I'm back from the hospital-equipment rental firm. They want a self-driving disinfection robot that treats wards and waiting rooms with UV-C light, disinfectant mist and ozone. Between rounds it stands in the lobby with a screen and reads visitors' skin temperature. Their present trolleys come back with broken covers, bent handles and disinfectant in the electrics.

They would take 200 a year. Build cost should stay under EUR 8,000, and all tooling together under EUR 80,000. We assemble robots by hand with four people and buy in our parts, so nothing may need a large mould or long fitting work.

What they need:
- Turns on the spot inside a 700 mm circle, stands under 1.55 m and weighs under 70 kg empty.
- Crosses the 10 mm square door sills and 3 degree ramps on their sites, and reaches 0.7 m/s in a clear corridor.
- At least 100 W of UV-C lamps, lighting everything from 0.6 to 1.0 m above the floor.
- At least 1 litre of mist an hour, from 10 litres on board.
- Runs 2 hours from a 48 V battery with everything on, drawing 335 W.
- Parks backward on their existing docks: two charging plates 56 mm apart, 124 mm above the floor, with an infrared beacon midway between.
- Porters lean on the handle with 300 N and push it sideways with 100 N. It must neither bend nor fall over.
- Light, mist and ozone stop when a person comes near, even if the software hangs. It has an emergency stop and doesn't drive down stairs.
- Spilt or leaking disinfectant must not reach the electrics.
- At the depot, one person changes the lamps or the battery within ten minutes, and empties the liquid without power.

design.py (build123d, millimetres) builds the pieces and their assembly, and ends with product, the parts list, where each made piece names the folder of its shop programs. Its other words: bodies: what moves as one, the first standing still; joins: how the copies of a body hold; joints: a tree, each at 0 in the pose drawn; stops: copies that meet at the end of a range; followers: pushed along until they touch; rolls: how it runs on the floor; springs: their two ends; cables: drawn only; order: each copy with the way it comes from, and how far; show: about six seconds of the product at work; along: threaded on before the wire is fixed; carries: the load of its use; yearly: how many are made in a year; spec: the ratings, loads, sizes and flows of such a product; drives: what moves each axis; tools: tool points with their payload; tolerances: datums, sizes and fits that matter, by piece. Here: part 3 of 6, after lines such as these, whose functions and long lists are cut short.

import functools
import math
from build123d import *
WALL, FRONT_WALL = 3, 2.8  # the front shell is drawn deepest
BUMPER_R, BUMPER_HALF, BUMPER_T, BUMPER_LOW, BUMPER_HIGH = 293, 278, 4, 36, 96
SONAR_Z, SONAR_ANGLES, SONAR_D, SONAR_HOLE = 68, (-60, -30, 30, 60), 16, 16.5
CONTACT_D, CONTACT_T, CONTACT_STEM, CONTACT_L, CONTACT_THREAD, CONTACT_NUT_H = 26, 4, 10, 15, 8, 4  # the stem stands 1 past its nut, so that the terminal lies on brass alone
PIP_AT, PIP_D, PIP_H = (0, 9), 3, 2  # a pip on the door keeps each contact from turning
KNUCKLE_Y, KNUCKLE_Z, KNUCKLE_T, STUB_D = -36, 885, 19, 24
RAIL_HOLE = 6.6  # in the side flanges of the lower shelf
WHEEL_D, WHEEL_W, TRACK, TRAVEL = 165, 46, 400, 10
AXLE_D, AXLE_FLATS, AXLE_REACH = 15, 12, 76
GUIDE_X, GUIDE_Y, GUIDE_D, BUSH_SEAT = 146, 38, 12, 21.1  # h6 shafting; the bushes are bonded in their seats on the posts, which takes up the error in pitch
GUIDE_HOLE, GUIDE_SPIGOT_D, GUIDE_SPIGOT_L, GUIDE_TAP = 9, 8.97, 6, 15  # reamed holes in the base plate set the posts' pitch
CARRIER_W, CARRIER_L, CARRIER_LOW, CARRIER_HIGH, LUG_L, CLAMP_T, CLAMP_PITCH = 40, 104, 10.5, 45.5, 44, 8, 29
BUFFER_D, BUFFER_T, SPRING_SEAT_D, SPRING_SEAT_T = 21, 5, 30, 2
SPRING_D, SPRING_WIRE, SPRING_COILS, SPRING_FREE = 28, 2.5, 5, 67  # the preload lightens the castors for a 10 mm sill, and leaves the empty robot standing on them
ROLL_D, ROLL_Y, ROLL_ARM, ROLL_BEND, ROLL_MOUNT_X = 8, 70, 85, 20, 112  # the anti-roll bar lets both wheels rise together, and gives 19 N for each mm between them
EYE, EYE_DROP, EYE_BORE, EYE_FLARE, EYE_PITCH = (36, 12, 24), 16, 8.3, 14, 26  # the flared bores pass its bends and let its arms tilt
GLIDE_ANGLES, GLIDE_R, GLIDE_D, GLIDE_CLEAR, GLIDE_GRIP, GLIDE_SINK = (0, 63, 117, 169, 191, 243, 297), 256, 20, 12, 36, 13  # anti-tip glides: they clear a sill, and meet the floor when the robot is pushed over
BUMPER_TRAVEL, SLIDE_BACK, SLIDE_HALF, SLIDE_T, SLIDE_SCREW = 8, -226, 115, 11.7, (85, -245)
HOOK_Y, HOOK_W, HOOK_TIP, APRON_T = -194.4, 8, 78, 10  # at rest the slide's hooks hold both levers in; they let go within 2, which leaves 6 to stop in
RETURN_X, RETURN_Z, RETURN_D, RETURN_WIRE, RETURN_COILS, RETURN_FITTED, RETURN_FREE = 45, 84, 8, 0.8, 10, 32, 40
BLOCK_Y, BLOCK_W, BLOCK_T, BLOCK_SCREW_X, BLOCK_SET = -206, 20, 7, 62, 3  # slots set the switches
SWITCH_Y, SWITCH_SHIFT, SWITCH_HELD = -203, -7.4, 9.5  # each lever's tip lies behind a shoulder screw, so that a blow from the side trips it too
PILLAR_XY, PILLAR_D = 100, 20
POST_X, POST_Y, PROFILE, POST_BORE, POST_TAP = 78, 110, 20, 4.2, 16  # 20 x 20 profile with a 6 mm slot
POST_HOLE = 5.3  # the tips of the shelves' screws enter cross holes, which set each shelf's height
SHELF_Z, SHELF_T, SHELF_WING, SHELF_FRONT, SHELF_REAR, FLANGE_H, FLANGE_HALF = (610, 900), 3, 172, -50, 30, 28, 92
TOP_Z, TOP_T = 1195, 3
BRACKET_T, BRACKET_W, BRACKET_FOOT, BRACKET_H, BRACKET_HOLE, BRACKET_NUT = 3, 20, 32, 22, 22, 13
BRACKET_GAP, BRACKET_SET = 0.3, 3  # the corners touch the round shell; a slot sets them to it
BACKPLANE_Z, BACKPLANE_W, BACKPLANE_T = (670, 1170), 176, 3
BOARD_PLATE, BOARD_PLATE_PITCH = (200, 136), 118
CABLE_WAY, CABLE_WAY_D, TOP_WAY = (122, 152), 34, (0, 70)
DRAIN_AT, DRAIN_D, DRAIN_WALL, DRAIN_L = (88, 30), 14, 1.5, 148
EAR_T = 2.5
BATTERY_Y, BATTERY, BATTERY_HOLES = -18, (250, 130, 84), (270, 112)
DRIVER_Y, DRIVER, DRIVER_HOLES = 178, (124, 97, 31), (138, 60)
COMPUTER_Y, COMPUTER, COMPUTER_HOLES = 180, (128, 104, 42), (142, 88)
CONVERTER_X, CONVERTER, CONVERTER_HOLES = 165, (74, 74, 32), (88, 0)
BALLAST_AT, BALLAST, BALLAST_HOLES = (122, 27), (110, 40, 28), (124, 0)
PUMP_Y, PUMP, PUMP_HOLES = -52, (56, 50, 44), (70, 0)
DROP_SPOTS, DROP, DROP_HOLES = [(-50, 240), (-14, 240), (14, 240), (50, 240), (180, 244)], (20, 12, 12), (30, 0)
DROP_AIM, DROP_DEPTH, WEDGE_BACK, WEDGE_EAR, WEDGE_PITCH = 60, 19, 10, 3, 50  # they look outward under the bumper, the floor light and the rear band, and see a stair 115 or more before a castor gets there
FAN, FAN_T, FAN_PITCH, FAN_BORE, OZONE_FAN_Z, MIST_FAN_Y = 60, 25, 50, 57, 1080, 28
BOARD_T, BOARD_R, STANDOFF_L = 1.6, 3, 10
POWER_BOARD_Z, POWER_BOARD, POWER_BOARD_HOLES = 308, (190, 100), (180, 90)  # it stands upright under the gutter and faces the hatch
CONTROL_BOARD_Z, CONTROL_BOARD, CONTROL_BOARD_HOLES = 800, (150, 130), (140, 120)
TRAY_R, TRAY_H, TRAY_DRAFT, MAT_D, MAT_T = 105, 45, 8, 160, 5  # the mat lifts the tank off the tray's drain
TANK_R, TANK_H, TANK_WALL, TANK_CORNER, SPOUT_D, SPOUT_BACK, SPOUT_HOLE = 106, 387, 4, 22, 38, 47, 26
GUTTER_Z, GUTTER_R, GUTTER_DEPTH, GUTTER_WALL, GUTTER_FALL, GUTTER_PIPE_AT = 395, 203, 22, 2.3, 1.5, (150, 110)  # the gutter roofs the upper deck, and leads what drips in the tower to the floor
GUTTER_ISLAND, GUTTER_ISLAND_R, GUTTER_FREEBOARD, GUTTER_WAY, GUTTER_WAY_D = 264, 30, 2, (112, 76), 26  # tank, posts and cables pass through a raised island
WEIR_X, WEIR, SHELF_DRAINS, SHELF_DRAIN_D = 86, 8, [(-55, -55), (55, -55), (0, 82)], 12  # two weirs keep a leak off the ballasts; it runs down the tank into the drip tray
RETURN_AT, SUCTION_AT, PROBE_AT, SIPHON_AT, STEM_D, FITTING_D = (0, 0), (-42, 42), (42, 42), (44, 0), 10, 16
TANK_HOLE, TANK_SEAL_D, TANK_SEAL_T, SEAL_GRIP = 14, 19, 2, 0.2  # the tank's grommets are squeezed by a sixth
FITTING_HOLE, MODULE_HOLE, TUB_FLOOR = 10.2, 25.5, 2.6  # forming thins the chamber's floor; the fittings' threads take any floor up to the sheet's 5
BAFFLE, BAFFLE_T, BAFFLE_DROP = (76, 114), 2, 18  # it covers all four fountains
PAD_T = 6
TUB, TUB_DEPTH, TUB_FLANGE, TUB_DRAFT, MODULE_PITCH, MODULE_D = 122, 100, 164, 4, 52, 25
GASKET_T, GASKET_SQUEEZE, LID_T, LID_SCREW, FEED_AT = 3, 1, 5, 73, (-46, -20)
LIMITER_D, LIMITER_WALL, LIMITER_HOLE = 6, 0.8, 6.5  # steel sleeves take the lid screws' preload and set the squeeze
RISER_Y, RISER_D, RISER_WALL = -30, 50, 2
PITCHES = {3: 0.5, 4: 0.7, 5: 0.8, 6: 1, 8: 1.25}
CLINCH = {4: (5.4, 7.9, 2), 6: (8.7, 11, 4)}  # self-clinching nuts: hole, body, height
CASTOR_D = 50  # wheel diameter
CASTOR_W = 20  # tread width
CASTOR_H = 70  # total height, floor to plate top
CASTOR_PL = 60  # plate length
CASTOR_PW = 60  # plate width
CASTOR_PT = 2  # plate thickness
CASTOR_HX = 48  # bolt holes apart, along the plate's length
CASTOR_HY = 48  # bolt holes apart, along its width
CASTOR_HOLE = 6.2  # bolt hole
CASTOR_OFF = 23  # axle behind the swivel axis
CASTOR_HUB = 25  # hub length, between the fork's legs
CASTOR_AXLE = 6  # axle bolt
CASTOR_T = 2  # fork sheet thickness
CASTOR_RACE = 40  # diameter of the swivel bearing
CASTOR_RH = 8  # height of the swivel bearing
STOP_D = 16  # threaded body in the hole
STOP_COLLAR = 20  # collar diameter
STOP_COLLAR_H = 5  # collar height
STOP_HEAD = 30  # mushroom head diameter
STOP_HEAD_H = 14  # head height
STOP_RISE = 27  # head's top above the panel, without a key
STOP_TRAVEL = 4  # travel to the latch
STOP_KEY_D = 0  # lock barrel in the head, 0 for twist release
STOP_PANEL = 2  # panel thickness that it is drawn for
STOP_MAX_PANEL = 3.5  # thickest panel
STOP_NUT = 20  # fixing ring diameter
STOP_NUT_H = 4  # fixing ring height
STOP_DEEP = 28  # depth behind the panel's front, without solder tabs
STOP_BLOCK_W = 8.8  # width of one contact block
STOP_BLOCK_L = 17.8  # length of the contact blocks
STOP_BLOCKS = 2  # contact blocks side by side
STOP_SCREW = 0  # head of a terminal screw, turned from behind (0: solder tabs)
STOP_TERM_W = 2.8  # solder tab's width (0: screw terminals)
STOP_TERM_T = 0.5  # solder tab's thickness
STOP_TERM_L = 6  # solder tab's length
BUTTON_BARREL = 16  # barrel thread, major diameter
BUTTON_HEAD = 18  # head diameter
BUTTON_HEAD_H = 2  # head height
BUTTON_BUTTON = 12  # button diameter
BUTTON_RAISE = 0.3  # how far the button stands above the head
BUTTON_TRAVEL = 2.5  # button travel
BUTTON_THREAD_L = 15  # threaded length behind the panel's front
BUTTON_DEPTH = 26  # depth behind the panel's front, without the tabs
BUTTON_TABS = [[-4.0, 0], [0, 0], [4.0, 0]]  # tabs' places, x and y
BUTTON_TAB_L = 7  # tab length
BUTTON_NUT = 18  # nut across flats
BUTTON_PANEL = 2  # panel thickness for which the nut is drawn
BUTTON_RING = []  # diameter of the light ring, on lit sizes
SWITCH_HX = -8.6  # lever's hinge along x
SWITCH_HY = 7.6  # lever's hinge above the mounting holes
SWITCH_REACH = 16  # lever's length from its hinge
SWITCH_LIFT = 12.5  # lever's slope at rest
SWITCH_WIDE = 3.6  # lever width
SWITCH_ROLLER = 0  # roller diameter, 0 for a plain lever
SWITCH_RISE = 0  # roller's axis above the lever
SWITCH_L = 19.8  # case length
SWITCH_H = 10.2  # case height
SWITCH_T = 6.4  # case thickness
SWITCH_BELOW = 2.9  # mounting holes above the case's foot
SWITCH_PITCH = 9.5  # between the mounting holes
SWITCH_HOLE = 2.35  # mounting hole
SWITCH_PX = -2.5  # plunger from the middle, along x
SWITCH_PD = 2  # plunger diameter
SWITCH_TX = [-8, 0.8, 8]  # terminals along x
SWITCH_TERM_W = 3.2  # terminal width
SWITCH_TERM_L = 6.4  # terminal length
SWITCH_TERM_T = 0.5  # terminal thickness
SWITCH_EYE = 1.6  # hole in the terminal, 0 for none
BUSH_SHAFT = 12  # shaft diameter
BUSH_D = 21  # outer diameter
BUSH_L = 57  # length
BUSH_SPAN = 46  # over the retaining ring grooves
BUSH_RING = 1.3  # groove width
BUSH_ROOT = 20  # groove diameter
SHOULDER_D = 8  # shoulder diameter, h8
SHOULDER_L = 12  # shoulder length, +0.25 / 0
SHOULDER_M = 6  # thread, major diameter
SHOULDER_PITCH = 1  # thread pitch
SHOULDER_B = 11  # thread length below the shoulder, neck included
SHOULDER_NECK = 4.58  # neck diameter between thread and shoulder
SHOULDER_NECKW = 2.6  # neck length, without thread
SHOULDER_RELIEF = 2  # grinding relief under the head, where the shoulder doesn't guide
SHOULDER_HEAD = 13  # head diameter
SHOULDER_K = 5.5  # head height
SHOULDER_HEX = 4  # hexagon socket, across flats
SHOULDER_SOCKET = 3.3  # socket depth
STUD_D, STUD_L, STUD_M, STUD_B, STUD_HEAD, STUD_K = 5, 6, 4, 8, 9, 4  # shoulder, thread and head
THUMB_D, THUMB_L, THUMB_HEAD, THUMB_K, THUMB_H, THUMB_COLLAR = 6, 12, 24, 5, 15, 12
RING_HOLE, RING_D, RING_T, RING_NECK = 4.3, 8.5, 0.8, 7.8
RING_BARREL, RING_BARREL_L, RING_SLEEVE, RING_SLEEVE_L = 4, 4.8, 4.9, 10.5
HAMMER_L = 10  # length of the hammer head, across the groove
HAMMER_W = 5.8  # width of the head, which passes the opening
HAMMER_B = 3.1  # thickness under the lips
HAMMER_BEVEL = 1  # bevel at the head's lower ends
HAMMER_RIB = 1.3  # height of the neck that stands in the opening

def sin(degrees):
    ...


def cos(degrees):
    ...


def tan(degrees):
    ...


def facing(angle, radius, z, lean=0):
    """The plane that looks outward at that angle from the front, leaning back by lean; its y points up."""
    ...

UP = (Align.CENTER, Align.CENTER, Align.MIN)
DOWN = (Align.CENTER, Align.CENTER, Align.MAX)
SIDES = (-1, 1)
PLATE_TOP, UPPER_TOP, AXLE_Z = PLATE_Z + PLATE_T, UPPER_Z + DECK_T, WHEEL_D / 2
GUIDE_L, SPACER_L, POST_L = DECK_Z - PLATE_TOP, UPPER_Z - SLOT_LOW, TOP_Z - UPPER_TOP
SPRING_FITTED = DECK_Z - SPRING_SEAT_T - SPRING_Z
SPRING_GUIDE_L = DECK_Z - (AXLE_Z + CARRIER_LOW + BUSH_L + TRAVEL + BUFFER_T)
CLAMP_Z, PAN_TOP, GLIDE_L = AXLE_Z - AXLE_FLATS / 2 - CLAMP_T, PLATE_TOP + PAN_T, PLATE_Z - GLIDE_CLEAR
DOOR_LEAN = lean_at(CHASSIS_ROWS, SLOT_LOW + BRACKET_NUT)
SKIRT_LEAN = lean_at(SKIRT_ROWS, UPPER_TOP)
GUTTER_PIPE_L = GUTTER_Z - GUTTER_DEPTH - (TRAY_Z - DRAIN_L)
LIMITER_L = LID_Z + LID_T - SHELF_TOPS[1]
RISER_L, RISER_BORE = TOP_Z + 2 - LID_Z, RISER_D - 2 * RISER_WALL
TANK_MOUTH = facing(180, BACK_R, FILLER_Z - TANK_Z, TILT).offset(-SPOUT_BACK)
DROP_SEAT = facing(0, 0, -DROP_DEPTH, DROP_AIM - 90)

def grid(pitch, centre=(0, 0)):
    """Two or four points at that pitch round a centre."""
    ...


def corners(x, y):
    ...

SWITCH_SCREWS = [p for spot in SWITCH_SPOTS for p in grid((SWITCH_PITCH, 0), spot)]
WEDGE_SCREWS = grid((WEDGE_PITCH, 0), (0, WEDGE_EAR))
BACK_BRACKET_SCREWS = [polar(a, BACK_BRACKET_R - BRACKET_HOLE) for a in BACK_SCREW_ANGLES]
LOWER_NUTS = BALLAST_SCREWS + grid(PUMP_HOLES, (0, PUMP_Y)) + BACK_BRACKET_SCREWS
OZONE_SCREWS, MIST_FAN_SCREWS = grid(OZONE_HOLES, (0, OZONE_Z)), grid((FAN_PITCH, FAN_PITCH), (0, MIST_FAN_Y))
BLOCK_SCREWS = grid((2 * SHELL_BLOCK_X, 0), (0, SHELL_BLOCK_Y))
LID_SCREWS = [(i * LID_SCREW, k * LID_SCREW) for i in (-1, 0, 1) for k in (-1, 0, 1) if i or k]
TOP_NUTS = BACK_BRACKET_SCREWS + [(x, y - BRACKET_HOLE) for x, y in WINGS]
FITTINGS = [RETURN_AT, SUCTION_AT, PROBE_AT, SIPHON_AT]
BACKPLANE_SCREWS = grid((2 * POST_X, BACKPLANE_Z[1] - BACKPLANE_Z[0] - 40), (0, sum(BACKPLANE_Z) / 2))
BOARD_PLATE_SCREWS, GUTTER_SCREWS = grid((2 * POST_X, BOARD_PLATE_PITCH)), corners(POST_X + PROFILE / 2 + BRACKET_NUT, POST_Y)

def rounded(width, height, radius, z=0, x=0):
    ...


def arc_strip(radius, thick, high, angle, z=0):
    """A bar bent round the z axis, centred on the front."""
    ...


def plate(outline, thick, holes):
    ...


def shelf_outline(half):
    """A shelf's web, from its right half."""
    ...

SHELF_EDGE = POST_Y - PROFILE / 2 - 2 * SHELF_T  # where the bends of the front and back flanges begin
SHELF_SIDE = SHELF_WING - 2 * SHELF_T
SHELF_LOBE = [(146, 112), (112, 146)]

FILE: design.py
SHELF_WEB = [(FLANGE_HALF, -SHELF_EDGE), (FLANGE_HALF, 4 - SHELF_EDGE), (FLANGE_HALF + 8, 12 - SHELF_EDGE), (FLANGE_HALF + 8, SHELF_FRONT + 6), (FLANGE_HALF + 40, SHELF_FRONT + 6), (FLANGE_HALF + 46, SHELF_FRONT),
             (SHELF_SIDE, SHELF_FRONT), (SHELF_SIDE, SHELF_REAR), (SHELF_SIDE - 4, SHELF_REAR), *SHELF_LOBE, (FLANGE_HALF + 4, 146), (FLANGE_HALF + 4, SHELF_EDGE - 4), (FLANGE_HALF, SHELF_EDGE - 4), (FLANGE_HALF, SHELF_EDGE)]
FLANGE_HOLE = 15  # from the shelf's near face
POST_HOLES = [z + SHELF_T + FLANGE_HOLE - UPPER_TOP for z in SHELF_Z]


def bend_section(thick, height):
    """A flange that turns up from the edge of a web at x = 0, with an inner radius of one thickness."""
    with BuildSketch() as section:
        with Locations((0, 2 * thick)):
            Circle(2 * thick)
            Circle(thick, mode=Mode.SUBTRACT)
        Rectangle(2 * thick, 2 * thick, align=Align.MIN, mode=Mode.INTERSECT)
        with Locations((thick, 2 * thick)):
            Rectangle(thick, height - 2 * thick, align=Align.MIN)
    return section.sketch


def shelf(holes, side_hole, opening=None):
    with BuildPart() as part:
        add(plate(shelf_outline(SHELF_WEB), SHELF_T, holes + [(4.5, BLOCK_SCREWS)]))
        for s in SIDES:  # up against the posts, down for the handle
            extrude(Plane((0, s * SHELF_EDGE, 0), (0, s, 0), (s, 0, 0)) * bend_section(SHELF_T, FLANGE_H), FLANGE_HALF, both=True)
            extrude(Plane((s * SHELF_SIDE, (SHELF_FRONT + SHELF_REAR) / 2, SHELF_T), (s, 0, 0), (0, s, 0)) * bend_section(SHELF_T, FLANGE_H), (SHELF_REAR - SHELF_FRONT) / 2, both=True)
        with Locations(*[(x, y, SHELF_T + FLANGE_HOLE) for x, y in corners(POST_X, SHELF_EDGE)]):
            Cylinder(5.5 / 2, 12, rotation=(90, 0, 0), mode=Mode.SUBTRACT)
        if opening:
            extrude(opening, 10, both=True, mode=Mode.SUBTRACT)
        with Locations((0, KNUCKLE_Y, -FLANGE_HOLE)):
            Cylinder(side_hole / 2, 400, rotation=(0, 90, 0), mode=Mode.SUBTRACT)
    return part.part


def make_lower_shelf():
    return shelf([(CLINCH[4][0], LOWER_NUTS), (FITTING_D + 1, FITTINGS), (SHELF_DRAIN_D, SHELF_DRAINS)], RAIL_HOLE)


def make_upper_shelf():
    return shelf([(CLINCH[4][0], LID_SCREWS + BACK_BRACKET_SCREWS)], CLINCH[6][0], rounded(TUB + 2 * WALL + 1, TUB + 2 * WALL + 1, 23))


def make_top_shelf():
    half = [(FLANGE_HALF + 8, -POST_Y - 14), *SHELF_WEB[3:6], (SHELF_WING, SHELF_FRONT), (SHELF_WING, SHELF_REAR), *SHELF_LOBE]
    return plate(shelf_outline(half), TOP_T, [
        (CLINCH[4][0], TOP_NUTS), (4.5, BLOCK_SCREWS), (5.5, corners(POST_X, POST_Y)),
        (RISER_D + 2, [(0, RISER_Y)]), (CABLE_WAY_D, [TOP_WAY])])


def make_backplane():
    return plate(rounded(BACKPLANE_W, BACKPLANE_Z[1] - BACKPLANE_Z[0], 6, sum(BACKPLANE_Z) / 2), BACKPLANE_T, [
        (4.5, grid((FAN_PITCH, FAN_PITCH), (0, OZONE_FAN_Z))), (CLINCH[4][0], OZONE_SCREWS), (4.2, grid(CONTROL_BOARD_HOLES, (0, CONTROL_BOARD_Z))),
        (5.5, BACKPLANE_SCREWS), (FAN_BORE, [(0, OZONE_FAN_Z)])])


def make_board_plate():
    return plate(rounded(*BOARD_PLATE, 6), BACKPLANE_T, [(4.2, grid(POWER_BOARD_HOLES)), (5.5, BOARD_PLATE_SCREWS)])


def bracket_nut(lean):
    """The seat of the nut, on the inner face of a bracket's leg."""
    return Plane((-BRACKET_NUT * sin(lean), 0, BRACKET_NUT * cos(lean)), z_dir=(-cos(lean), 0, -sin(lean))).offset(BRACKET_T).location


def bracket(lean):
    """An angle whose outer corner is the origin: the foot lies toward -x, the leg with the nut leans in over it."""
    out, up = Vector(cos(lean), sin(lean)), Vector(-sin(lean), cos(lean))
    inner = Vector(-BRACKET_T * tan(45 + lean / 2), BRACKET_T)
    with BuildPart() as part:
        with BuildSketch(Plane.XZ) as side:
            Polygon((-BRACKET_FOOT, 0), (0, 0), up * BRACKET_H, up * BRACKET_H - out * BRACKET_T, inner, (-BRACKET_FOOT, BRACKET_T), align=None)
            fillet(side.vertices().sort_by_distance((0, 0, 0))[0], 2 * BRACKET_T)
            fillet(side.vertices().sort_by_distance(inner)[0], BRACKET_T)
        extrude(amount=BRACKET_W / 2, both=True)
        with BuildSketch():
            with Locations((-BRACKET_HOLE, 0)):
                SlotCenterToCenter(BRACKET_SET, 4.5)
        extrude(amount=BRACKET_T, mode=Mode.SUBTRACT)
        with Locations(bracket_nut(lean)):
            Cylinder(CLINCH[4][0] / 2, BRACKET_T, align=DOWN, mode=Mode.SUBTRACT)
    return part.part


def make_shell_bracket():
    return bracket(0)


def make_skirt_bracket():
    return bracket(SKIRT_LEAN)


def make_door_bracket():
    return bracket(DOOR_LEAN)


def profile_points():
    quarter = [(10, 9), (9, 10), (3.1, 10), (3.1, 8.2), (5.5, 8.2), (5.5, 6.5), (2.9, 3.9), (-2.9, 3.9), (-5.5, 6.5), (-5.5, 8.2), (-3.1, 8.2), (-3.1, 10)]
    return [(round(x * cos(a) - y * sin(a), 1), round(x * sin(a) + y * cos(a), 1)) for a in (0, 90, 180, 270) for x, y in quarter]


def make_tower_post():
    with BuildPart() as post:
        with BuildSketch():
            Polygon(*profile_points(), align=None)
            Circle(POST_BORE / 2, mode=Mode.SUBTRACT)
        extrude(amount=POST_L)
        with Locations((0, 0, 0), (0, 0, POST_L)):
            Cylinder(5 / 2, 2 * POST_TAP, mode=Mode.SUBTRACT)
        with Locations(*[(0, 0, z) for z in POST_HOLES]):
            Cylinder(POST_HOLE / 2, PROFILE, rotation=(90, 0, 0), mode=Mode.SUBTRACT)
    return post.part


# Running gear, bumper and contacts

def tapped_rod(d, length, thread, depth):
    with BuildPart() as rod:
        Cylinder(d / 2, length, align=UP)
        chamfer(rod.edges().filter_by(GeomType.CIRCLE), 0.5)
        for z, align in ((0, UP), (length, DOWN)):
            with Locations((0, 0, z)):
                Cylinder(thread / 2, depth, align=align, mode=Mode.SUBTRACT)
                Cylinder((thread - PITCHES[thread]) / 2, depth + 4, align=align, mode=Mode.SUBTRACT)
    return rod.part


def ring(outer, inner, height):
    with BuildPart() as part:
        Cylinder(outer / 2, height, align=UP)
        Cylinder(inner / 2, height, align=UP, mode=Mode.SUBTRACT)
    return part.part


def make_guide_post():
    with BuildPart() as post:
        add(tapped_rod(GUIDE_D, GUIDE_L + GUIDE_SPIGOT_L, 6, GUIDE_TAP))
        add(ring(GUIDE_D + 1, GUIDE_SPIGOT_D, GUIDE_SPIGOT_L), mode=Mode.SUBTRACT)
        chamfer(post.faces().sort_by(Axis.Z)[0].outer_wire().edges(), 0.5)
    return post.part


def make_chassis_pillar():
    return tapped_rod(PILLAR_D, GUIDE_L, 8, 19)


def make_deck_spacer():
    with BuildPart() as spacer:
        add(ring(PILLAR_D, 9, SPACER_L))
        chamfer(spacer.edges().filter_by(GeomType.CIRCLE).group_by(SortBy.RADIUS)[-1], 0.5)
    return spacer.part


def make_spring_guide():
    with BuildPart() as guide:
        Cylinder(SPRING_D / 2 - SPRING_WIRE - 1, SPRING_GUIDE_L, align=UP)
        chamfer(guide.edges().filter_by(GeomType.CIRCLE).sort_by(Axis.Z)[0], 0.5)
        with Locations((0, 0, SPRING_GUIDE_L)):
            Cylinder(SPRING_SEAT_D / 2, SPRING_SEAT_T, align=DOWN)
        Cylinder(12.2 / 2, 100, mode=Mode.SUBTRACT)
    return guide.part


def make_buffer():
    return ring(BUFFER_D, GUIDE_D - 0.5, BUFFER_T)


def make_suspension_spring():
    return ring(SPRING_D, SPRING_D - 2 * SPRING_WIRE, SPRING_FITTED)


def make_bumper_spring():
    return ring(RETURN_D, RETURN_D - 2 * RETURN_WIRE, RETURN_FITTED)


def make_wheel_carrier():
    """Its origin lies on the axle, between the guide posts."""
    seat = 0.5 - AXLE_FLATS / 2  # the clamp meets the shaft's flat before it meets the lug
    with BuildPart() as carrier:
        extrude(Plane.XY.offset(CARRIER_LOW) * rounded(CARRIER_W, CARRIER_L, 6), CARRIER_HIGH - CARRIER_LOW)
        with Locations((0, 0, seat)):
            Box(CARRIER_W, LUG_L, CARRIER_LOW - seat, align=UP)
        with Locations((0, 0, AXLE_FLATS / 2)):
            Box(CARRIER_W, AXLE_D + 0.1, 20, align=DOWN, mode=Mode.SUBTRACT)
        with GridLocations(0, 2 * GUIDE_Y, 1, 2):
            Cylinder(BUSH_SEAT / 2, 200, mode=Mode.SUBTRACT)
        chamfer([e for e in carrier.edges().filter_by(GeomType.CIRCLE) if abs(e.radius - BUSH_SEAT / 2) < 0.01], 0.4)
        with Locations((0, 0, seat)):
            with GridLocations(0, CLAMP_PITCH, 1, 2):
                Cylinder(6 / 2, 14, align=UP, mode=Mode.SUBTRACT)
                Cylinder(5 / 2, 18, align=UP, mode=Mode.SUBTRACT)
    return carrier.part


def make_axle_clamp():
    return plate(rounded(CARRIER_W, LUG_L, 3), CLAMP_T, [(6.6, grid((0, CLAMP_PITCH))), (4, grid((EYE_PITCH, 0)))])


def make_anti_roll_bar():
    with BuildPart() as bar:
        with BuildLine() as path:
            FilletPolyline((GUIDE_X, -ROLL_ARM), (GUIDE_X, 0), (-GUIDE_X, 0), (-GUIDE_X, -ROLL_ARM), radius=ROLL_BEND)
        with BuildSketch(Plane((GUIDE_X, -ROLL_ARM, 0), z_dir=(0, 1, 0))):
            Circle(ROLL_D / 2)
        sweep(path=path.wire())
    return bar.part


def make_bar_eye():
    """It hangs under z = 0, and the bar runs along y."""
    with BuildPart() as eye:
        extrude(rounded(*EYE[:2], 3), -EYE[2])
        with BuildSketch(Plane.XY.offset(-EYE_DROP)):
            Rectangle(EYE_BORE, EYE[1] + 1, align=(Align.MIN, Align.CENTER))
            with Locations((EYE_BORE / 2 + EYE_FLARE, 0)):
                Circle(EYE_FLARE, mode=Mode.SUBTRACT)
        revolve(axis=Axis((0, 0, -EYE_DROP), (0, 1, 0)), mode=Mode.SUBTRACT)
        with GridLocations(EYE_PITCH, 0, 2, 1):
            Cylinder(4.5 / 2, 3 * EYE[2], mode=Mode.SUBTRACT)
    return eye.part


def make_anti_tip_glide():
    with BuildPart() as glide:
        Cylinder(GLIDE_D / 2, GLIDE_L, align=UP)
        chamfer(glide.edges().filter_by(GeomType.CIRCLE).sort_by(Axis.Z)[0], 1.5)
        Cylinder(6.6 / 2, GLIDE_L, align=UP, mode=Mode.SUBTRACT)
        Cylinder(GLIDE_SINK / 2, GLIDE_L - GLIDE_GRIP, align=UP, mode=Mode.SUBTRACT)
    return glide.part


def make_charging_contact():
    with BuildPart() as contact:
        Cylinder(CONTACT_D / 2, CONTACT_T, align=UP)
        chamfer(contact.edges().filter_by(GeomType.CIRCLE).sort_by(Axis.Z)[-1], 1)
        Cylinder(CONTACT_STEM / 2, CONTACT_L, align=DOWN)
        chamfer(contact.edges().filter_by(GeomType.CIRCLE).sort_by(Axis.Z)[0], 0.6)
        with Locations((0, 0, -CONTACT_L)):
            Cylinder(4 / 2, 7, align=UP, mode=Mode.SUBTRACT)
            Cylinder(3.3 / 2, 9, align=UP, mode=Mode.SUBTRACT)
        with Locations(PIP_AT):
            Cylinder(PIP_D / 2, PIP_H, align=UP, mode=Mode.SUBTRACT)
    return contact.part


def make_bumper_slide():
    low, r = PLATE_TOP + 0.1, BUMPER_R - BUMPER_T - 0.05
    with BuildPart() as slide:
        with Locations((0, SLIDE_BACK, low)):
            Box(2 * SLIDE_HALF, 80, SLIDE_T, align=(Align.CENTER, Align.MAX, Align.MIN))
        Cylinder(r, 200, align=UP, mode=Mode.INTERSECT)
        add(arc_strip(r - APRON_T, APRON_T, 24, 36, low - 8))  # the apron that is bonded and screwed to the bumper
        with BuildSketch(Plane.XY.offset(low)):  # hooks
            Polygon((SLIDE_HALF, SLIDE_BACK), (SLIDE_HALF, HOOK_Y + HOOK_W), (HOOK_TIP, HOOK_Y + HOOK_W), (HOOK_TIP, HOOK_Y), (SLIDE_HALF - HOOK_W, HOOK_Y), (SLIDE_HALF - HOOK_W, SLIDE_BACK), align=None)
            mirror(about=Plane.YZ)
        extrude(amount=SLIDE_T, dir=(0, 0, 1))
        with BuildSketch(Plane.XY.offset(low)):
            with Locations(*grid((2 * SLIDE_SCREW[0], 0), (0, SLIDE_SCREW[1] - BUMPER_TRAVEL / 2))):
                SlotCenterToCenter(BUMPER_TRAVEL - 0.4, SHOULDER_D + 0.4, rotation=90)
            with Locations((0, SLIDE_BACK - 26)):
                RectangleRounded(64, 32, 6)
        extrude(amount=SLIDE_T, mode=Mode.SUBTRACT)
        with Locations(*[(s * RETURN_X, SLIDE_BACK, RETURN_Z) for s in SIDES]):
            Cylinder(RETURN_D / 2 + 0.5, 2 * 14, rotation=(90, 0, 0), mode=Mode.SUBTRACT)
        with Locations(facing(0, r, SONAR_Z)):
            Cylinder(6 / 2, 2 * 8, mode=Mode.SUBTRACT)
    return slide.part


def make_switch_block():
    with BuildPart() as block:
        extrude(Plane.XY.offset(PLATE_TOP) * rounded(2 * SLIDE_SCREW[0] + 24, BLOCK_W, 4, BLOCK_Y, SWITCH_SHIFT), BLOCK_T)
        with Locations(*[(s * RETURN_X, BLOCK_Y, PLATE_TOP) for s in SIDES]):
            Box(16, BLOCK_W, 13, align=UP)
        with Locations(*[(s * RETURN_X, SLIDE_BACK - 14 + RETURN_FITTED, RETURN_Z) for s in SIDES]):
            Cylinder(RETURN_D / 2 + 0.5, 20, rotation=(90, 0, 0), align=UP, mode=Mode.SUBTRACT)
            Box(RETURN_D + 1, 20, 10, align=(Align.CENTER, Align.MAX, Align.MAX), mode=Mode.SUBTRACT)  # the block comes down over the springs
        with BuildSketch(Plane.XY.offset(PLATE_TOP)):
            with Locations(*grid((2 * BLOCK_SCREW_X, 0), (0, BLOCK_Y))):
                SlotCenterToCenter(BLOCK_SET, 4.5, rotation=90)
            with Locations(*SWITCH_SCREWS):
                Circle(1.9 / 2)
        extrude(amount=BLOCK_T, mode=Mode.SUBTRACT)
    return block.part


def make_sensor_wedge():
    """Hangs under the base plate, whose underside is z = 0, and aims a drop sensor outward."""
    upper, lower = (DROP_SEAT.from_local_coords((0, s * (DROP[1] / 2 + 1))) for s in (1, -1))
    with BuildPart() as wedge:
        with BuildSketch(Plane.YZ):
            Polygon((WEDGE_BACK, 0), (upper.Y, 0), (upper.Y, upper.Z), (lower.Y, lower.Z), (WEDGE_BACK, lower.Z), align=None)
        extrude(amount=DROP_HOLES[0] / 2 + 5, both=True)
        extrude(rounded(WEDGE_PITCH + 8, 10, 3, WEDGE_EAR), -WEDGE_EAR)
        with Locations(*WEDGE_SCREWS):
            Cylinder(3.4 / 2, 3 * WEDGE_EAR, mode=Mode.SUBTRACT)
        with Locations(DROP_SEAT):
            with Locations(*grid(DROP_HOLES)):
                Cylinder(2.3 / 2, 17, mode=Mode.SUBTRACT)
    return wedge.part


# Liquid and mist

@functools.cache
def tray_body(grow, high=TRAY_H):
    r = TRAY_R + grow / cos(TRAY_DRAFT)
    with BuildPart() as body:
        with BuildSketch(Plane.XZ) as section:
            Polygon((0, -grow), (r - grow * tan(TRAY_DRAFT), -grow), (r + high * tan(TRAY_DRAFT), high), (0, high), align=None)
            fillet(section.vertices().group_by(Axis.Y)[0].sort_by(Axis.X)[-1], 5 + grow)
        revolve(axis=Axis.Z)
    return body.part


def make_drip_tray():
    with BuildPart() as tray:
        add(tray_body(WALL))
        add(tray_body(0, TRAY_H + 1), mode=Mode.SUBTRACT)
        with Locations(DRAIN_AT):
            Cylinder(DRAIN_D / 2 + 0.05, 10, mode=Mode.SUBTRACT)
    return tray.part


def make_drain_pipe():
    return ring(DRAIN_D, DRAIN_D - 2 * DRAIN_WALL, DRAIN_L)


@functools.cache
def gutter_body(grow, high=0):
    """The hollow of the gutter, whose rim lies on z = 0."""
    pipe = Vector(GUTTER_PIPE_AT)
    floor = Plane(pipe - Vector(0, 0, GUTTER_DEPTH), z_dir=pipe.normalized() * sin(GUTTER_FALL) + Vector(0, 0, cos(GUTTER_FALL))).offset(-grow)
    r, top, deep = GUTTER_R + grow / cos(TRAY_DRAFT), -GUTTER_FREEBOARD - grow, 2 * GUTTER_DEPTH
    with BuildPart() as island:
        extrude(Plane.XY.offset(top) * rounded(GUTTER_ISLAND - 2 * grow, GUTTER_ISLAND - 2 * grow, GUTTER_ISLAND_R - grow), -deep, taper=-TRAY_DRAFT)
        fillet(island.faces().sort_by(Axis.Z)[-1].edges(), 5 - grow)
    with BuildPart() as body:
        add(revolved((0, -deep), (r - deep * tan(TRAY_DRAFT), -deep), (r + high * tan(TRAY_DRAFT), high), (0, high)))
        split(bisect_by=floor)
        add(island.part, mode=Mode.SUBTRACT)
        fillet(body.faces().filter_by(floor)[0].edges(), 2 + grow)
    return body.part


def make_gutter():
    with BuildPart() as gutter:
        add(gutter_body(GUTTER_WALL))
        add(gutter_body(0, 1), mode=Mode.SUBTRACT)
        extrude(gutter_openings(), 10, both=True, mode=Mode.SUBTRACT)
        for d, spots in ((5.2, GUTTER_SCREWS), (DRAIN_D + 0.1, [GUTTER_PIPE_AT])):
            with Locations(*spots):
                Cylinder(d / 2, 3 * GUTTER_DEPTH, mode=Mode.SUBTRACT)
    return gutter.part


def gutter_openings():
    with BuildSketch() as openings:
        Circle(TANK_R + 3)
        with Locations(*corners(POST_X, POST_Y)):
            RectangleRounded(PROFILE + 4, PROFILE + 4, 4)
        with Locations(*corners(*GUTTER_WAY)):
            Circle(GUTTER_WAY_D / 2)
    return list(openings.faces())


def make_gutter_pipe():
    return ring(DRAIN_D, DRAIN_D - 2 * DRAIN_WALL, GUTTER_PIPE_L)


@functools.cache
def tank_body(inset):
    with BuildPart() as body:
        with Locations((0, 0, TANK_H / 2)):
            Cylinder(TANK_R - inset, TANK_H - 2 * inset)
        fillet(body.edges().filter_by(GeomType.CIRCLE), TANK_CORNER - inset - 8)
        with Locations(TANK_MOUTH.offset(-inset)):
            Cylinder(SPOUT_D / 2 - inset, TANK_R, align=DOWN)
        fillet(body.edges().filter_by(GeomType.BSPLINE), 4 + inset)
        fillet(body.edges().filter_by(GeomType.CIRCLE).sort_by(Axis.Y)[-1], 5.5 - inset)
    return body.part


def make_tank():
    with BuildPart() as tank:
        add(tank_body(0))
        add(tank_body(TANK_WALL), mode=Mode.SUBTRACT)
        with Locations(TANK_MOUTH):
            Cylinder(SPOUT_HOLE / 2, 20, mode=Mode.SUBTRACT)
        with Locations(*[(x, y, TANK_H) for x, y in FITTINGS]):
            Cylinder(TANK_HOLE / 2, 20, mode=Mode.SUBTRACT)
    return tank.part


def make_tank_pad():
    return plate(rounded(140, 100, 30, 22), PAD_T, [(TANK_SEAL_D + 2, FITTINGS)])


def make_tank_mat():
    with BuildPart() as mat:
        Cylinder(MAT_D / 2, MAT_T, align=UP)
    return mat.part


@functools.cache
def tub_body(grow, high=0):
    with BuildPart() as body:
        loft([Plane.XY.offset(z) * rounded(*[TUB + 2 * z * tan(TUB_DRAFT) + 2 * grow] * 2, 20 + grow + z * tan(TUB_DRAFT)) for z in (-TUB_DEPTH - grow, high)], ruled=True)
        fillet(body.faces().sort_by(Axis.Z)[0].edges(), 5 + grow)
    return body.part


def make_mist_chamber():
    with BuildPart() as tub:
        add(tub_body(WALL))
        split(bisect_by=Plane.XY.offset(-TUB_DEPTH - TUB_FLOOR))
        Box(TUB_FLANGE, TUB_FLANGE, WALL, align=DOWN)
        add(tub_body(0, 1), mode=Mode.SUBTRACT)
        for d, spots in ((MODULE_HOLE, grid((MODULE_PITCH, MODULE_PITCH))), (FITTING_HOLE, [RETURN_AT]), (LIMITER_HOLE, LID_SCREWS)):
            with Locations(*spots):
                Cylinder(d / 2, 3 * TUB_DEPTH, mode=Mode.SUBTRACT)
    return tub.part


def make_lid_gasket():
    return plate(rounded(TUB_FLANGE, TUB_FLANGE, 6).cut(rounded(TUB + 4, TUB + 4, 22)), GASKET_T, [(LIMITER_HOLE, LID_SCREWS)])


def make_lid_sleeve():
    return ring(LIMITER_D, LIMITER_D - 2 * LIMITER_WALL, LIMITER_L)


def make_chamber_lid():
    return plate(rounded(TUB_FLANGE, TUB_FLANGE, 6), LID_T, [
        (LIMITER_HOLE, LID_SCREWS), (4.5, MIST_FAN_SCREWS), (FAN_BORE - 3, [(0, MIST_FAN_Y)]), (RISER_D + 0.1, [(0, RISER_Y)]), (FITTING_HOLE, [FEED_AT])])


def make_splash_baffle():
    """Hangs under the lid, whose underside is z = 0. The plate keeps the fountains out of fan and riser, and the wall sends the air down through the mist."""
    with BuildPart() as baffle:
        extrude(Plane.XY.offset(-BAFFLE_DROP) * rounded(*BAFFLE, 10, 1), -BAFFLE_T)
        with Locations((0, RISER_Y + RISER_D / 2 + 3)):
            Box(TUB - 5, BAFFLE_T, BAFFLE_DROP + BAFFLE_T, align=DOWN)
        with Locations(*MIST_FAN_SCREWS):
            Cylinder(9.5 / 2, BAFFLE_DROP, align=DOWN)
            Cylinder(5 / 2, 8, align=DOWN, mode=Mode.SUBTRACT)
    return baffle.part


def make_mist_riser():
    return ring(RISER_D, RISER_BORE, RISER_L)


def make_power_board():
    return plate(rounded(*POWER_BOARD, BOARD_R), BOARD_T, [(3.2, grid(POWER_BOARD_HOLES))])


def make_control_board():
    return plate(rounded(*CONTROL_BOARD, BOARD_R), BOARD_T, [(3.2, grid(CONTROL_BOARD_HOLES))])


def make_castor_plate():
    with BuildPart() as plate:
        with Locations((0, 0, -CASTOR_PT / 2)):
            Box(CASTOR_PL, CASTOR_PW, CASTOR_PT)
        fillet(plate.edges().filter_by(Axis.Z), 2.5 * CASTOR_PT)
        with GridLocations(CASTOR_HX, CASTOR_HY, 2, 2):
            Hole(CASTOR_HOLE / 2)
        with Locations((0, 0, -CASTOR_PT)):  # upper ball race
            Cone(0.36 * CASTOR_RACE, 0.46 * CASTOR_RACE, 0.45 * CASTOR_RH, rotation=(180, 0, 0), align=(Align.CENTER, Align.CENTER, Align.MIN))
        floor = CASTOR_PT + CASTOR_RH + CASTOR_T
        with Locations((0, 0, -floor / 2 - 0.2)):  # king pin, riveted under the fork
            Cylinder(CASTOR_AXLE / 2 + 1, floor + 0.4 - CASTOR_PT)
        with Locations((0, 0, -floor - 0.2)):
            Cone(0.8 * CASTOR_AXLE + 1, 0.6 * CASTOR_AXLE, 0.3 * CASTOR_AXLE, rotation=(180, 0, 0), align=(Align.CENTER, Align.CENTER, Align.MIN))
        Cylinder(0.8 * CASTOR_AXLE, CASTOR_PT, mode=Mode.SUBTRACT)  # the pin's head lies sunk in the plate
    return plate.part


def make_castor_fork():
    top, axle = -CASTOR_PT - CASTOR_RH, CASTOR_D / 2 - CASTOR_H
    with BuildPart() as fork:
        with BuildSketch(Plane.YZ):  # bent sheet: a crown and two legs
            with Locations((0, top - CASTOR_H)):
                RectangleRounded(CASTOR_HUB + 2 * CASTOR_T, 2 * CASTOR_H, 2.5 * CASTOR_T)
                RectangleRounded(CASTOR_HUB, 2 * CASTOR_H - 2 * CASTOR_T, 1.5 * CASTOR_T, mode=Mode.SUBTRACT)
        extrude(amount=2 * CASTOR_D, both=True)
        with BuildSketch(Plane.XZ):  # outline from the side
            with Locations((-CASTOR_OFF, axle)):
                Circle(1.3 * CASTOR_AXLE)
            with Locations((0, top - CASTOR_RH / 2)):
                Rectangle(CASTOR_RACE, CASTOR_RH)
            make_hull()
        extrude(amount=CASTOR_D, both=True, mode=Mode.INTERSECT)
        with Locations((0, 0, top)):  # lower ball race
            Cone(CASTOR_RACE / 2, 0.46 * CASTOR_RACE, 0.5 * CASTOR_RH, align=(Align.CENTER, Align.CENTER, Align.MIN))
        with Locations((0, 0, top)):
            Cylinder(CASTOR_AXLE / 2 + 1.1, 3 * CASTOR_RH, mode=Mode.SUBTRACT)
        with Locations(Location((-CASTOR_OFF, 0, axle), (90, 0, 0))):
            Cylinder(CASTOR_AXLE / 2, CASTOR_HUB + 2 * CASTOR_T + 1.6 * CASTOR_AXLE)
        for side in (-1, 1):  # bolt head and nut
            with BuildSketch(Plane((-CASTOR_OFF, side * (CASTOR_HUB / 2 + CASTOR_T), axle), (1, 0, 0), (0, side, 0))):
                RegularPolygon(0.8 * CASTOR_AXLE, 6, major_radius=False)
            extrude(amount=0.65 * CASTOR_AXLE)
    return fork.part


def make_castor_wheel():
    with BuildPart() as wheel:
        with Locations(Location((-CASTOR_OFF, 0, CASTOR_D / 2 - CASTOR_H), (90, 0, 0))):
            Cylinder(CASTOR_D / 2, CASTOR_W)
        fillet(wheel.edges().filter_by(GeomType.CIRCLE), 0.16 * CASTOR_W)
        for side in (-1, 1):
            with Locations(Location((-CASTOR_OFF, side * CASTOR_W / 2, CASTOR_D / 2 - CASTOR_H), (90, 0, 0))):
                Cylinder(0.38 * CASTOR_D, 0.06 * CASTOR_W, mode=Mode.SUBTRACT)  # the rim lies in from the tread
                Cylinder(0.33 * CASTOR_D, 0.6 * CASTOR_W, mode=Mode.SUBTRACT)
        with Locations(Location((-CASTOR_OFF, 0, CASTOR_D / 2 - CASTOR_H), (90, 0, 0))):
            Cylinder(0.9 * CASTOR_AXLE + 2, CASTOR_HUB - 0.4)
            Cylinder(CASTOR_AXLE / 2 + 0.1, 2 * CASTOR_HUB, mode=Mode.SUBTRACT)
    return wheel.part


def make_stop_body():
    with BuildPart() as body:
        Cylinder(STOP_COLLAR / 2, STOP_COLLAR_H, align=(Align.CENTER, Align.CENTER, Align.MIN))
        fillet(body.edges().group_by(Axis.Z)[-1], 1.2)
        Cylinder(STOP_D / 2, STOP_MAX_PANEL + STOP_NUT_H + 2, rotation=(180, 0, 0), align=(Align.CENTER, Align.CENTER, Align.MIN))
        with Locations((0, 0, STOP_COLLAR_H)):
            Cylinder(0.41 * STOP_D + 0.15, 2 * STOP_TRAVEL + 2, mode=Mode.SUBTRACT)  # the head's stem slides here
    return body.part


def make_stop_head():
    with BuildPart() as head:
        with Locations((0, 0, STOP_RISE - STOP_HEAD_H / 2)):
            Cylinder(STOP_HEAD / 2, STOP_HEAD_H)
        fillet(head.edges().group_by(Axis.Z)[-1], 0.5 * STOP_HEAD_H)
        fillet(head.edges().group_by(Axis.Z)[0], 1.5)
        with Locations((0, 0, STOP_COLLAR_H - 0.8)):
            Cylinder(0.41 * STOP_D, STOP_RISE - STOP_COLLAR_H - 2, align=(Align.CENTER, Align.CENTER, Align.MIN))
        if STOP_KEY_D:
            with Locations((0, 0, STOP_RISE - 1)):
                Cylinder(STOP_KEY_D / 2, 5, align=(Align.CENTER, Align.CENTER, Align.MIN))
            with Locations((0, 0, STOP_RISE + 4)):
                Box(2, 0.55 * STOP_KEY_D, 6, mode=Mode.SUBTRACT)  # keyway
        else:
            with BuildSketch(Plane.XY.offset(STOP_RISE)):  # arrows that show the way to turn
                for a in (0, 120, 240):
                    SlotArc(CenterArc((0, 0), 0.19 * STOP_HEAD, a, 60), 0.035 * STOP_HEAD)
                    with Locations(Location((0.19 * STOP_HEAD * math.cos(math.radians(a)), 0.19 * STOP_HEAD * math.sin(math.radians(a)), 0), (0, 0, a + 30))):
                        RegularPolygon(0.07 * STOP_HEAD, 3)
            extrude(amount=-0.7, mode=Mode.SUBTRACT)
    return head.part


def make_stop_nut():
    with BuildPart() as nut:
        with Locations((0, 0, -STOP_PANEL - STOP_NUT_H / 2)):
            Cylinder(STOP_NUT / 2, STOP_NUT_H)
            with PolarLocations(STOP_NUT / 2, 12):
                Cylinder(0.05 * STOP_NUT, STOP_NUT_H, mode=Mode.SUBTRACT)
            Cylinder(STOP_D / 2, STOP_NUT_H, mode=Mode.SUBTRACT)
    return nut.part

def make_stop_contacts():
    top = -STOP_MAX_PANEL - STOP_NUT_H - 2
    with BuildPart() as contacts:
        with Locations((0, 0, top - 3)):
            Box(STOP_COLLAR, STOP_COLLAR, 6)  # coupling on the body's end
        fillet(contacts.edges().filter_by(Axis.Z), 2)
        with Locations((0, 0, (top - 6 - STOP_DEEP) / 2)):
            with GridLocations(STOP_BLOCK_W, 0, STOP_BLOCKS, 1):
                Box(STOP_BLOCK_W - 0.3, STOP_BLOCK_L, STOP_DEEP + top - 6)
        if STOP_SCREW:
            with GridLocations(STOP_BLOCK_W, STOP_BLOCK_L, STOP_BLOCKS, 2):
                with Locations((0, 0, 8 - STOP_DEEP)):
                    Box(4.5, 12, 4.5, mode=Mode.SUBTRACT)  # the wire goes in at the block's end
            with GridLocations(STOP_BLOCK_W, STOP_BLOCK_L - 10, STOP_BLOCKS, 2):
                with Locations((0, 0, -STOP_DEEP)):
                    Cylinder(STOP_SCREW / 2 + 0.5, 6, mode=Mode.SUBTRACT)
                with Locations((0, 0, 2.2 - STOP_DEEP)):
                    Cylinder(STOP_SCREW / 2, 2.4)  # terminal screw, sunk
                with Locations((0, 0, 1 - STOP_DEEP)):
                    Box(STOP_SCREW, 1, 1.6, mode=Mode.SUBTRACT)
        else:
            with Locations((0, 0, -STOP_DEEP - STOP_TERM_L / 2)):
                with GridLocations(STOP_BLOCK_W, STOP_BLOCK_L - 1.6 * STOP_TERM_W, STOP_BLOCKS, 2):
                    Box(STOP_TERM_W, STOP_TERM_T, STOP_TERM_L)
    return contacts.part


def make_button_body():
    with BuildPart() as body:
        with Locations((0, 0, BUTTON_HEAD_H / 2)):
            Cylinder(BUTTON_HEAD / 2, BUTTON_HEAD_H)
        chamfer(body.edges().sort_by(Axis.Z)[-1], 0.8)
        with Locations((0, 0, -BUTTON_THREAD_L / 2)):
            Cylinder(BUTTON_BARREL / 2, BUTTON_THREAD_L)
        with Locations((0, 0, -BUTTON_DEPTH / 2)):
            Cylinder(BUTTON_BARREL / 2 - 1, BUTTON_DEPTH)  # plastic switch block
        with Locations(*[(x, y, -BUTTON_DEPTH - BUTTON_TAB_L / 2) for x, y in BUTTON_TABS]):
            Box(0.5, 2.2 if BUTTON_BARREL < 14 else 2.8, BUTTON_TAB_L)
        with Locations(*[Location((x, y, -BUTTON_DEPTH - BUTTON_TAB_L + 2), (0, 90, 0)) for x, y in BUTTON_TABS]):
            Cylinder(0.6, 1, mode=Mode.SUBTRACT)
        for ring in BUTTON_RING:  # light ring round the button
            with Locations((0, 0, BUTTON_HEAD_H)):
                Cylinder(ring / 2, 0.5, mode=Mode.SUBTRACT)
        with Locations((0, 0, BUTTON_HEAD_H - 2.6 - BUTTON_TRAVEL)):
            Cylinder(BUTTON_BUTTON / 2 + 0.1, 9, align=(Align.CENTER, Align.CENTER, Align.MIN), mode=Mode.SUBTRACT)
    return body.part


def make_button_button():
    with BuildPart() as button:
        with Locations((0, 0, BUTTON_HEAD_H - 2.5)):
            Cylinder(BUTTON_BUTTON / 2, 2.5 + BUTTON_RAISE, align=(Align.CENTER, Align.CENTER, Align.MIN))
        fillet(button.edges().sort_by(Axis.Z)[-1], 0.25)
    return button.part


def make_button_nut():
    with BuildPart() as nut:
        with BuildSketch(Plane.XY.offset(-BUTTON_PANEL)):
            RegularPolygon(BUTTON_NUT / 2, 6, major_radius=False)
            Circle(BUTTON_BARREL / 2 + 0.04, mode=Mode.SUBTRACT)
        extrude(amount=-3)
    return nut.part


def make_switch_case():
    top = SWITCH_H - SWITCH_BELOW
    with BuildPart() as case:
        with Locations((0, top - SWITCH_H / 2, SWITCH_T / 2)):
            Box(SWITCH_L, SWITCH_H, SWITCH_T)
        chamfer(case.edges().filter_by(Axis.Z), 0.4)
        with Locations((-SWITCH_PITCH / 2, 0, SWITCH_T / 2), (SWITCH_PITCH / 2, 0, SWITCH_T / 2)):
            Cylinder(SWITCH_HOLE / 2, SWITCH_T, mode=Mode.SUBTRACT)
        with Locations((SWITCH_PX, top - 1.4, SWITCH_T / 2)):
            Box(SWITCH_PD + 0.9, 2.8, SWITCH_PD + 0.1, mode=Mode.SUBTRACT)  # the plunger's guide
        with Locations((SWITCH_HX, SWITCH_HY, SWITCH_T / 2)):
            Cylinder(0.65, SWITCH_WIDE + 0.2, mode=Mode.SUBTRACT)  # groove for the lever's hinge
        with BuildSketch(Plane.XY.offset(SWITCH_T - 1.2)):
            with Locations((0, top - SWITCH_H / 2)):
                Rectangle(SWITCH_L, SWITCH_H)
                Rectangle(SWITCH_L - 0.4, SWITCH_H - 0.4, mode=Mode.SUBTRACT)
        extrude(amount=0.15, mode=Mode.SUBTRACT)  # joint of case and cover
    return case.part


def make_switch_lever():
    under = (SWITCH_PX - SWITCH_HX) * math.tan(math.radians(SWITCH_LIFT)) + SWITCH_HY  # the lever's height over the plunger
    foot = SWITCH_H - SWITCH_BELOW - 1
    with BuildPart() as lever:
        with Locations(Location((SWITCH_HX, SWITCH_HY, SWITCH_T / 2), (0, 0, SWITCH_LIFT))):
            Cylinder(0.6, SWITCH_WIDE)  # rolled end, the hinge
            with Locations((SWITCH_REACH / 2, 0, 0)):
                Box(SWITCH_REACH, 0.3, SWITCH_WIDE)
            if SWITCH_ROLLER:
                with Locations((SWITCH_REACH, SWITCH_RISE / 2 + 0.3, SWITCH_WIDE / 2 - 0.15), (SWITCH_REACH, SWITCH_RISE / 2 + 0.3, 0.15 - SWITCH_WIDE / 2)):
                    Box(2, SWITCH_RISE + 0.9, 0.3)  # ears
                with Locations((SWITCH_REACH, SWITCH_RISE, 0)):
                    Cylinder(SWITCH_ROLLER / 2, SWITCH_WIDE - 0.6)
                    Cylinder(0.6, SWITCH_WIDE + 0.4)
        with Locations(Location((SWITCH_PX, (under - 0.1 + foot) / 2, SWITCH_T / 2), (90, 0, 0))):
            Cylinder(SWITCH_PD / 2, under - 0.1 - foot)  # the plunger, which follows the lever
    return lever.part


def make_switch_terminals():
    with BuildPart() as tabs:
        with Locations(*[(x, -SWITCH_BELOW - SWITCH_TERM_L / 2, SWITCH_T / 2) for x in SWITCH_TX]):
            Box(SWITCH_TERM_T, SWITCH_TERM_L, SWITCH_TERM_W)
        if SWITCH_EYE:
            with Locations(*[Location((x, -SWITCH_BELOW - SWITCH_TERM_L + 2.2, SWITCH_T / 2), (0, 90, 0)) for x in SWITCH_TX]):
                Cylinder(SWITCH_EYE / 2, 2, mode=Mode.SUBTRACT)
    return tabs.part


def make_guide_bush():
    with BuildPart() as bush:
        Cylinder(BUSH_D / 2, BUSH_L, align=UP)
        chamfer(bush.edges().filter_by(GeomType.CIRCLE), BUSH_D * 0.02)
        with Locations((0, 0, BUSH_L / 2 - BUSH_SPAN / 2), (0, 0, BUSH_L / 2 + BUSH_SPAN / 2 - BUSH_RING)):  # grooves for retaining rings
            Cylinder(BUSH_D, BUSH_RING, align=UP, mode=Mode.SUBTRACT)
            Cylinder(BUSH_ROOT / 2, BUSH_RING, align=UP)
        with Locations((0, 0, 0), (0, 0, BUSH_L - BUSH_D * 0.03)):  # the end seals lie a little inside the sleeve
            Cylinder(BUSH_D * 0.3 + BUSH_SHAFT * 0.2, BUSH_D * 0.03, align=UP, mode=Mode.SUBTRACT)
        Cylinder(BUSH_SHAFT / 2 + 0.02, BUSH_L, align=UP, mode=Mode.SUBTRACT)
    return bush.part


def make_shoulder_screw():
    down = (Align.CENTER, Align.CENTER, Align.MAX)
    with BuildPart() as screw:
        with Locations((0, 0, SHOULDER_L + SHOULDER_K)):
            Cylinder(SHOULDER_HEAD / 2, SHOULDER_K, align=down)
        chamfer(screw.edges().group_by(Axis.Z)[-1], 0.04 * SHOULDER_HEAD)
        with BuildSketch(Plane.XY.offset(SHOULDER_L + SHOULDER_K)):
            RegularPolygon(SHOULDER_HEX / 2, 6, major_radius=False)
        extrude(amount=-SHOULDER_SOCKET, mode=Mode.SUBTRACT)
        with Locations((0, 0, SHOULDER_L)):
            Cylinder(0.47 * SHOULDER_D, SHOULDER_RELIEF, align=down)
        with Locations((0, 0, SHOULDER_L - SHOULDER_RELIEF)):
            Cylinder(SHOULDER_D / 2, SHOULDER_L - SHOULDER_RELIEF, align=down)  # the ground shoulder
        chamfer(screw.edges().group_by(Axis.Z)[0], 0.03 * SHOULDER_D)
        Cylinder(SHOULDER_NECK / 2, SHOULDER_NECKW, align=down)
        with Locations((0, 0, -SHOULDER_NECKW)):
            Cylinder(SHOULDER_M / 2, SHOULDER_B - SHOULDER_NECKW, align=down)  # the thread, at its major diameter
        chamfer(screw.edges().group_by(Axis.Z)[0], 0.6 * SHOULDER_PITCH)
    return screw.part


def make_pan_stud():
    with BuildPart() as stud:
        add(revolved((0, -STUD_B), (STUD_M / 2, -STUD_B), (STUD_M / 2, 0), (STUD_D / 2, 0), (STUD_D / 2, STUD_L), (STUD_HEAD / 2, STUD_L), (STUD_HEAD / 2, STUD_L + STUD_K), (0, STUD_L + STUD_K)))
        with BuildSketch(Plane.XY.offset(STUD_L + STUD_K)):
            RegularPolygon(STUD_D / 4, 6, major_radius=False)
        extrude(amount=-STUD_K / 2, mode=Mode.SUBTRACT)
    return stud.part


def make_thumb_screw():
    under = THUMB_H - THUMB_K
    return revolved((0, -THUMB_L), (THUMB_D / 2, -THUMB_L), (THUMB_D / 2, 0), (THUMB_COLLAR / 2, 0), (THUMB_COLLAR / 2, under), (THUMB_HEAD / 2, under), (THUMB_HEAD / 2, THUMB_H), (0, THUMB_H))


def make_ring_terminal():
    with BuildPart() as terminal:
        with BuildSketch():
            Circle(RING_D / 2)
            Rectangle(RING_NECK - 0.2, 0.85 * RING_BARREL, align=(Align.MIN, Align.CENTER))
            Circle(RING_HOLE / 2, mode=Mode.SUBTRACT)
        extrude(amount=RING_T)
        with Locations(Plane((RING_NECK - RING_T, 0, RING_BARREL / 2), z_dir=(1, 0, 0))):
            add(ring(RING_BARREL, RING_BARREL - 2 * RING_T, RING_BARREL_L))
    return terminal.part


def make_terminal_sleeve():
    with BuildPart() as sleeve:
        with BuildSketch(Plane((RING_NECK, 0, RING_BARREL / 2), z_dir=(1, 0, 0))):
            Circle(RING_SLEEVE / 2)
            Circle(RING_BARREL / 2 + 0.03, mode=Mode.SUBTRACT)
        extrude(amount=RING_SLEEVE_L)
    return sleeve.part


def make_hammer_nut(d):
    with BuildPart() as nut:
        with BuildSketch(Plane.YZ):
            with BuildLine():
                Polyline((-HAMMER_L / 2, 0), (-HAMMER_L / 2, HAMMER_BEVEL - HAMMER_B), (HAMMER_BEVEL - HAMMER_L / 2, -HAMMER_B), (HAMMER_L / 2 - HAMMER_BEVEL, -HAMMER_B), (HAMMER_L / 2, HAMMER_BEVEL - HAMMER_B), (HAMMER_L / 2, 0), close=True)
            make_face()
        extrude(amount=HAMMER_W / 2, both=True)
        with BuildSketch() as plan:
            Rectangle(HAMMER_W, HAMMER_L)
            fillet([v for v in plan.vertices() if v.X * v.Y > 0], HAMMER_W * 0.45)  # two corners are round, so that it can turn one way
        extrude(amount=-HAMMER_B, mode=Mode.INTERSECT)
        with BuildSketch() as neck:
            Rectangle(HAMMER_W, HAMMER_W)
            fillet([v for v in neck.vertices() if v.X * v.Y > 0], HAMMER_W * 0.45)  # the neck's other corners stop it at a quarter turn
        extrude(amount=HAMMER_RIB)
        Cylinder(d / 2, 4 * HAMMER_B, mode=Mode.SUBTRACT)
    return nut.part


# Hub motor: the axle is z, the wheel's middle plane z = 0, and the shaft reaches inboard toward -z

def revolved(*points):
    with BuildPart() as part:
        with BuildSketch(Plane.XZ):
            Polygon(*points, align=None)
        revolve(axis=Axis.Z)
    return part.part


def make_motor_shaft():
    with BuildPart() as shaft:
        with Locations((0, 0, -AXLE_REACH)):
            Cylinder(AXLE_D / 2, AXLE_REACH + 20, align=UP)
        Cylinder(10, 18)
        with Locations(*[(s * (AXLE_FLATS / 2 + 5), 0, -AXLE_REACH) for s in SIDES]):
            Box(10, 20, CARRIER_W + 4, align=UP, mode=Mode.SUBTRACT)
        Cylinder(7.5 / 2, AXLE_REACH, align=DOWN, mode=Mode.SUBTRACT)  # the lead leaves through the shaft
    return shaft.part


def make_motor_stator():
    with BuildPart() as stator:
        add(revolved((10, -2), (30, -2), (30, -11), (35, -11), (35, 11), (30, 11), (30, 2), (10, 2)))
        with BuildSketch():
            Circle(52)
            Circle(49.5, mode=Mode.SUBTRACT)
            with PolarLocations(51, 27, 180 / 27):
                Rectangle(5, 2.4, mode=Mode.SUBTRACT)
            with PolarLocations(42.5, 27):
                Rectangle(16, 4)
        extrude(amount=11, both=True)
    return stator.part


def make_motor_winding():
    with BuildPart() as winding:
        with PolarLocations(42.5, 27):
            Box(12.5, 7.6, 27)
            Box(13, 4, 22, mode=Mode.SUBTRACT)
        add(revolved((34, -14.5), (38, -14.5), (38, -12), (34, -12)))  # star point and phase leads
    return winding.part


def make_motor_encoder():
    return revolved((20, -4.6), (29, -4.6), (29, -2), (20, -2))


def make_motor_magnets():
    with BuildPart() as magnets:
        Cylinder(59, 26)
        Cylinder(52.6, 26, mode=Mode.SUBTRACT)
        with PolarLocations(53, 30):
            Box(5, 1.2, 26, mode=Mode.SUBTRACT)
    return magnets.part


def make_motor_rim():
    return revolved((0, 21), (17.5, 21), (17.5, 9), (21, 9), (23, 17), (59, 17), (59, -18), (67, -18), (67, 21), (60, 23), (0, 23))


def make_motor_cover():
    with BuildPart() as cover:
        add(revolved((8, -23), (67, -21), (67, -18), (59, -18), (59, -16), (56, -16), (56, -18), (23, -18), (21, -9), (17.5, -9), (17.5, -20), (15, -20), (15, -21), (8, -21)))
        with Locations((0, 0, -20)):
            with PolarLocations(63, 6):
                Cylinder(3, 3, align=DOWN)  # heads of the cover's screws
    return cover.part


def make_tyre():
    with BuildPart() as tyre:
        Cylinder(WHEEL_D / 2, WHEEL_W)
        fillet(tyre.edges().filter_by(GeomType.CIRCLE), 9)
        Cylinder(67, WHEEL_W, mode=Mode.SUBTRACT)
    return tyre.part


def make_bearing_inner_ring():
    return ring(21.4, AXLE_D, 11)


def make_bearing_outer_ring():
    return ring(35, 21.6, 11)


# Boxed units: z = 0 is the face that they are screwed down on

def boxed(size, holes, hole_d, fins=0, plugs=()):
    """A case with a screw flange at each end, cooling ribs and sockets (x, y, length, width) on top."""
    length, width, height = size
    with BuildPart() as unit:
        extrude(rounded(length, width, min(4, width / 5)), height)
        extrude(rounded(holes[0] + 2 * hole_d + 3, min(width, holes[1] + 24), 2), EAR_T)
        if fins:
            with Locations((0, 0, height)):
                with GridLocations(length / (fins + 1), 0, fins, 1):
                    Box(length / (fins + 1) - 3, width, 6, align=DOWN, mode=Mode.SUBTRACT)
        for x, y, a, b in plugs:
            with Locations((x, y, height - 8)):
                Box(a, b, 14, align=UP)
        with Locations(*grid(holes)):
            Cylinder(hole_d / 2, 10, mode=Mode.SUBTRACT)
    return unit.part


def make_battery():
    with BuildPart() as battery:
        add(boxed(BATTERY, BATTERY_HOLES, 5.5))
        with Locations(*[(BATTERY[0] / 2, y, 62) for y in (-40, 40)]):  # power plug and switch plug
            Box(20, 20, 12)
    return battery.part


def make_motor_driver():
    return boxed(DRIVER, DRIVER_HOLES, 4.5, 10, [(-44, -30, 28, 12), (44, -30, 28, 12), (-30, 32, 20, 12), (30, 32, 20, 12)])


def make_computer():
    return boxed(COMPUTER, COMPUTER_HOLES, 4.5, 12, [(0, 42, 116, 14)])


def make_converter():
    return boxed(CONVERTER, CONVERTER_HOLES, 4.5, 7, [(26, 0, 14, 40)])


def make_ballast():
    return boxed(BALLAST, BALLAST_HOLES, 4.5, 0, [(-46, 0, 12, 28), (46, 0, 12, 16)])


def make_drop_sensor():
    with BuildPart() as sensor:
        add(boxed(DROP, DROP_HOLES, 3.4))
        with Locations((-4, 0, DROP[2]), (4, 0, DROP[2])):
            Sphere(2.5)
    return sensor.part


def make_pump():
    with BuildPart() as pump:
        add(boxed((*PUMP[:2], 8), PUMP_HOLES, 4.5))
        with Locations((-14, 0, 24)):
            Cylinder(20, 26, rotation=(0, 90, 0))  # roller head
        with Locations((12, 0, 22)):
            Cylinder(16, 32, rotation=(0, 90, 0))  # motor
        with Locations((-14, -12, 30), (-14, 12, 30)):
            Cylinder(3.4, PUMP[2] - 25, align=UP)
            with Locations((0, 0, PUMP[2] - 25)):
                Cone(4, 3.1, 7, align=UP)  # barb for hose of 6 mm bore
    return pump.part
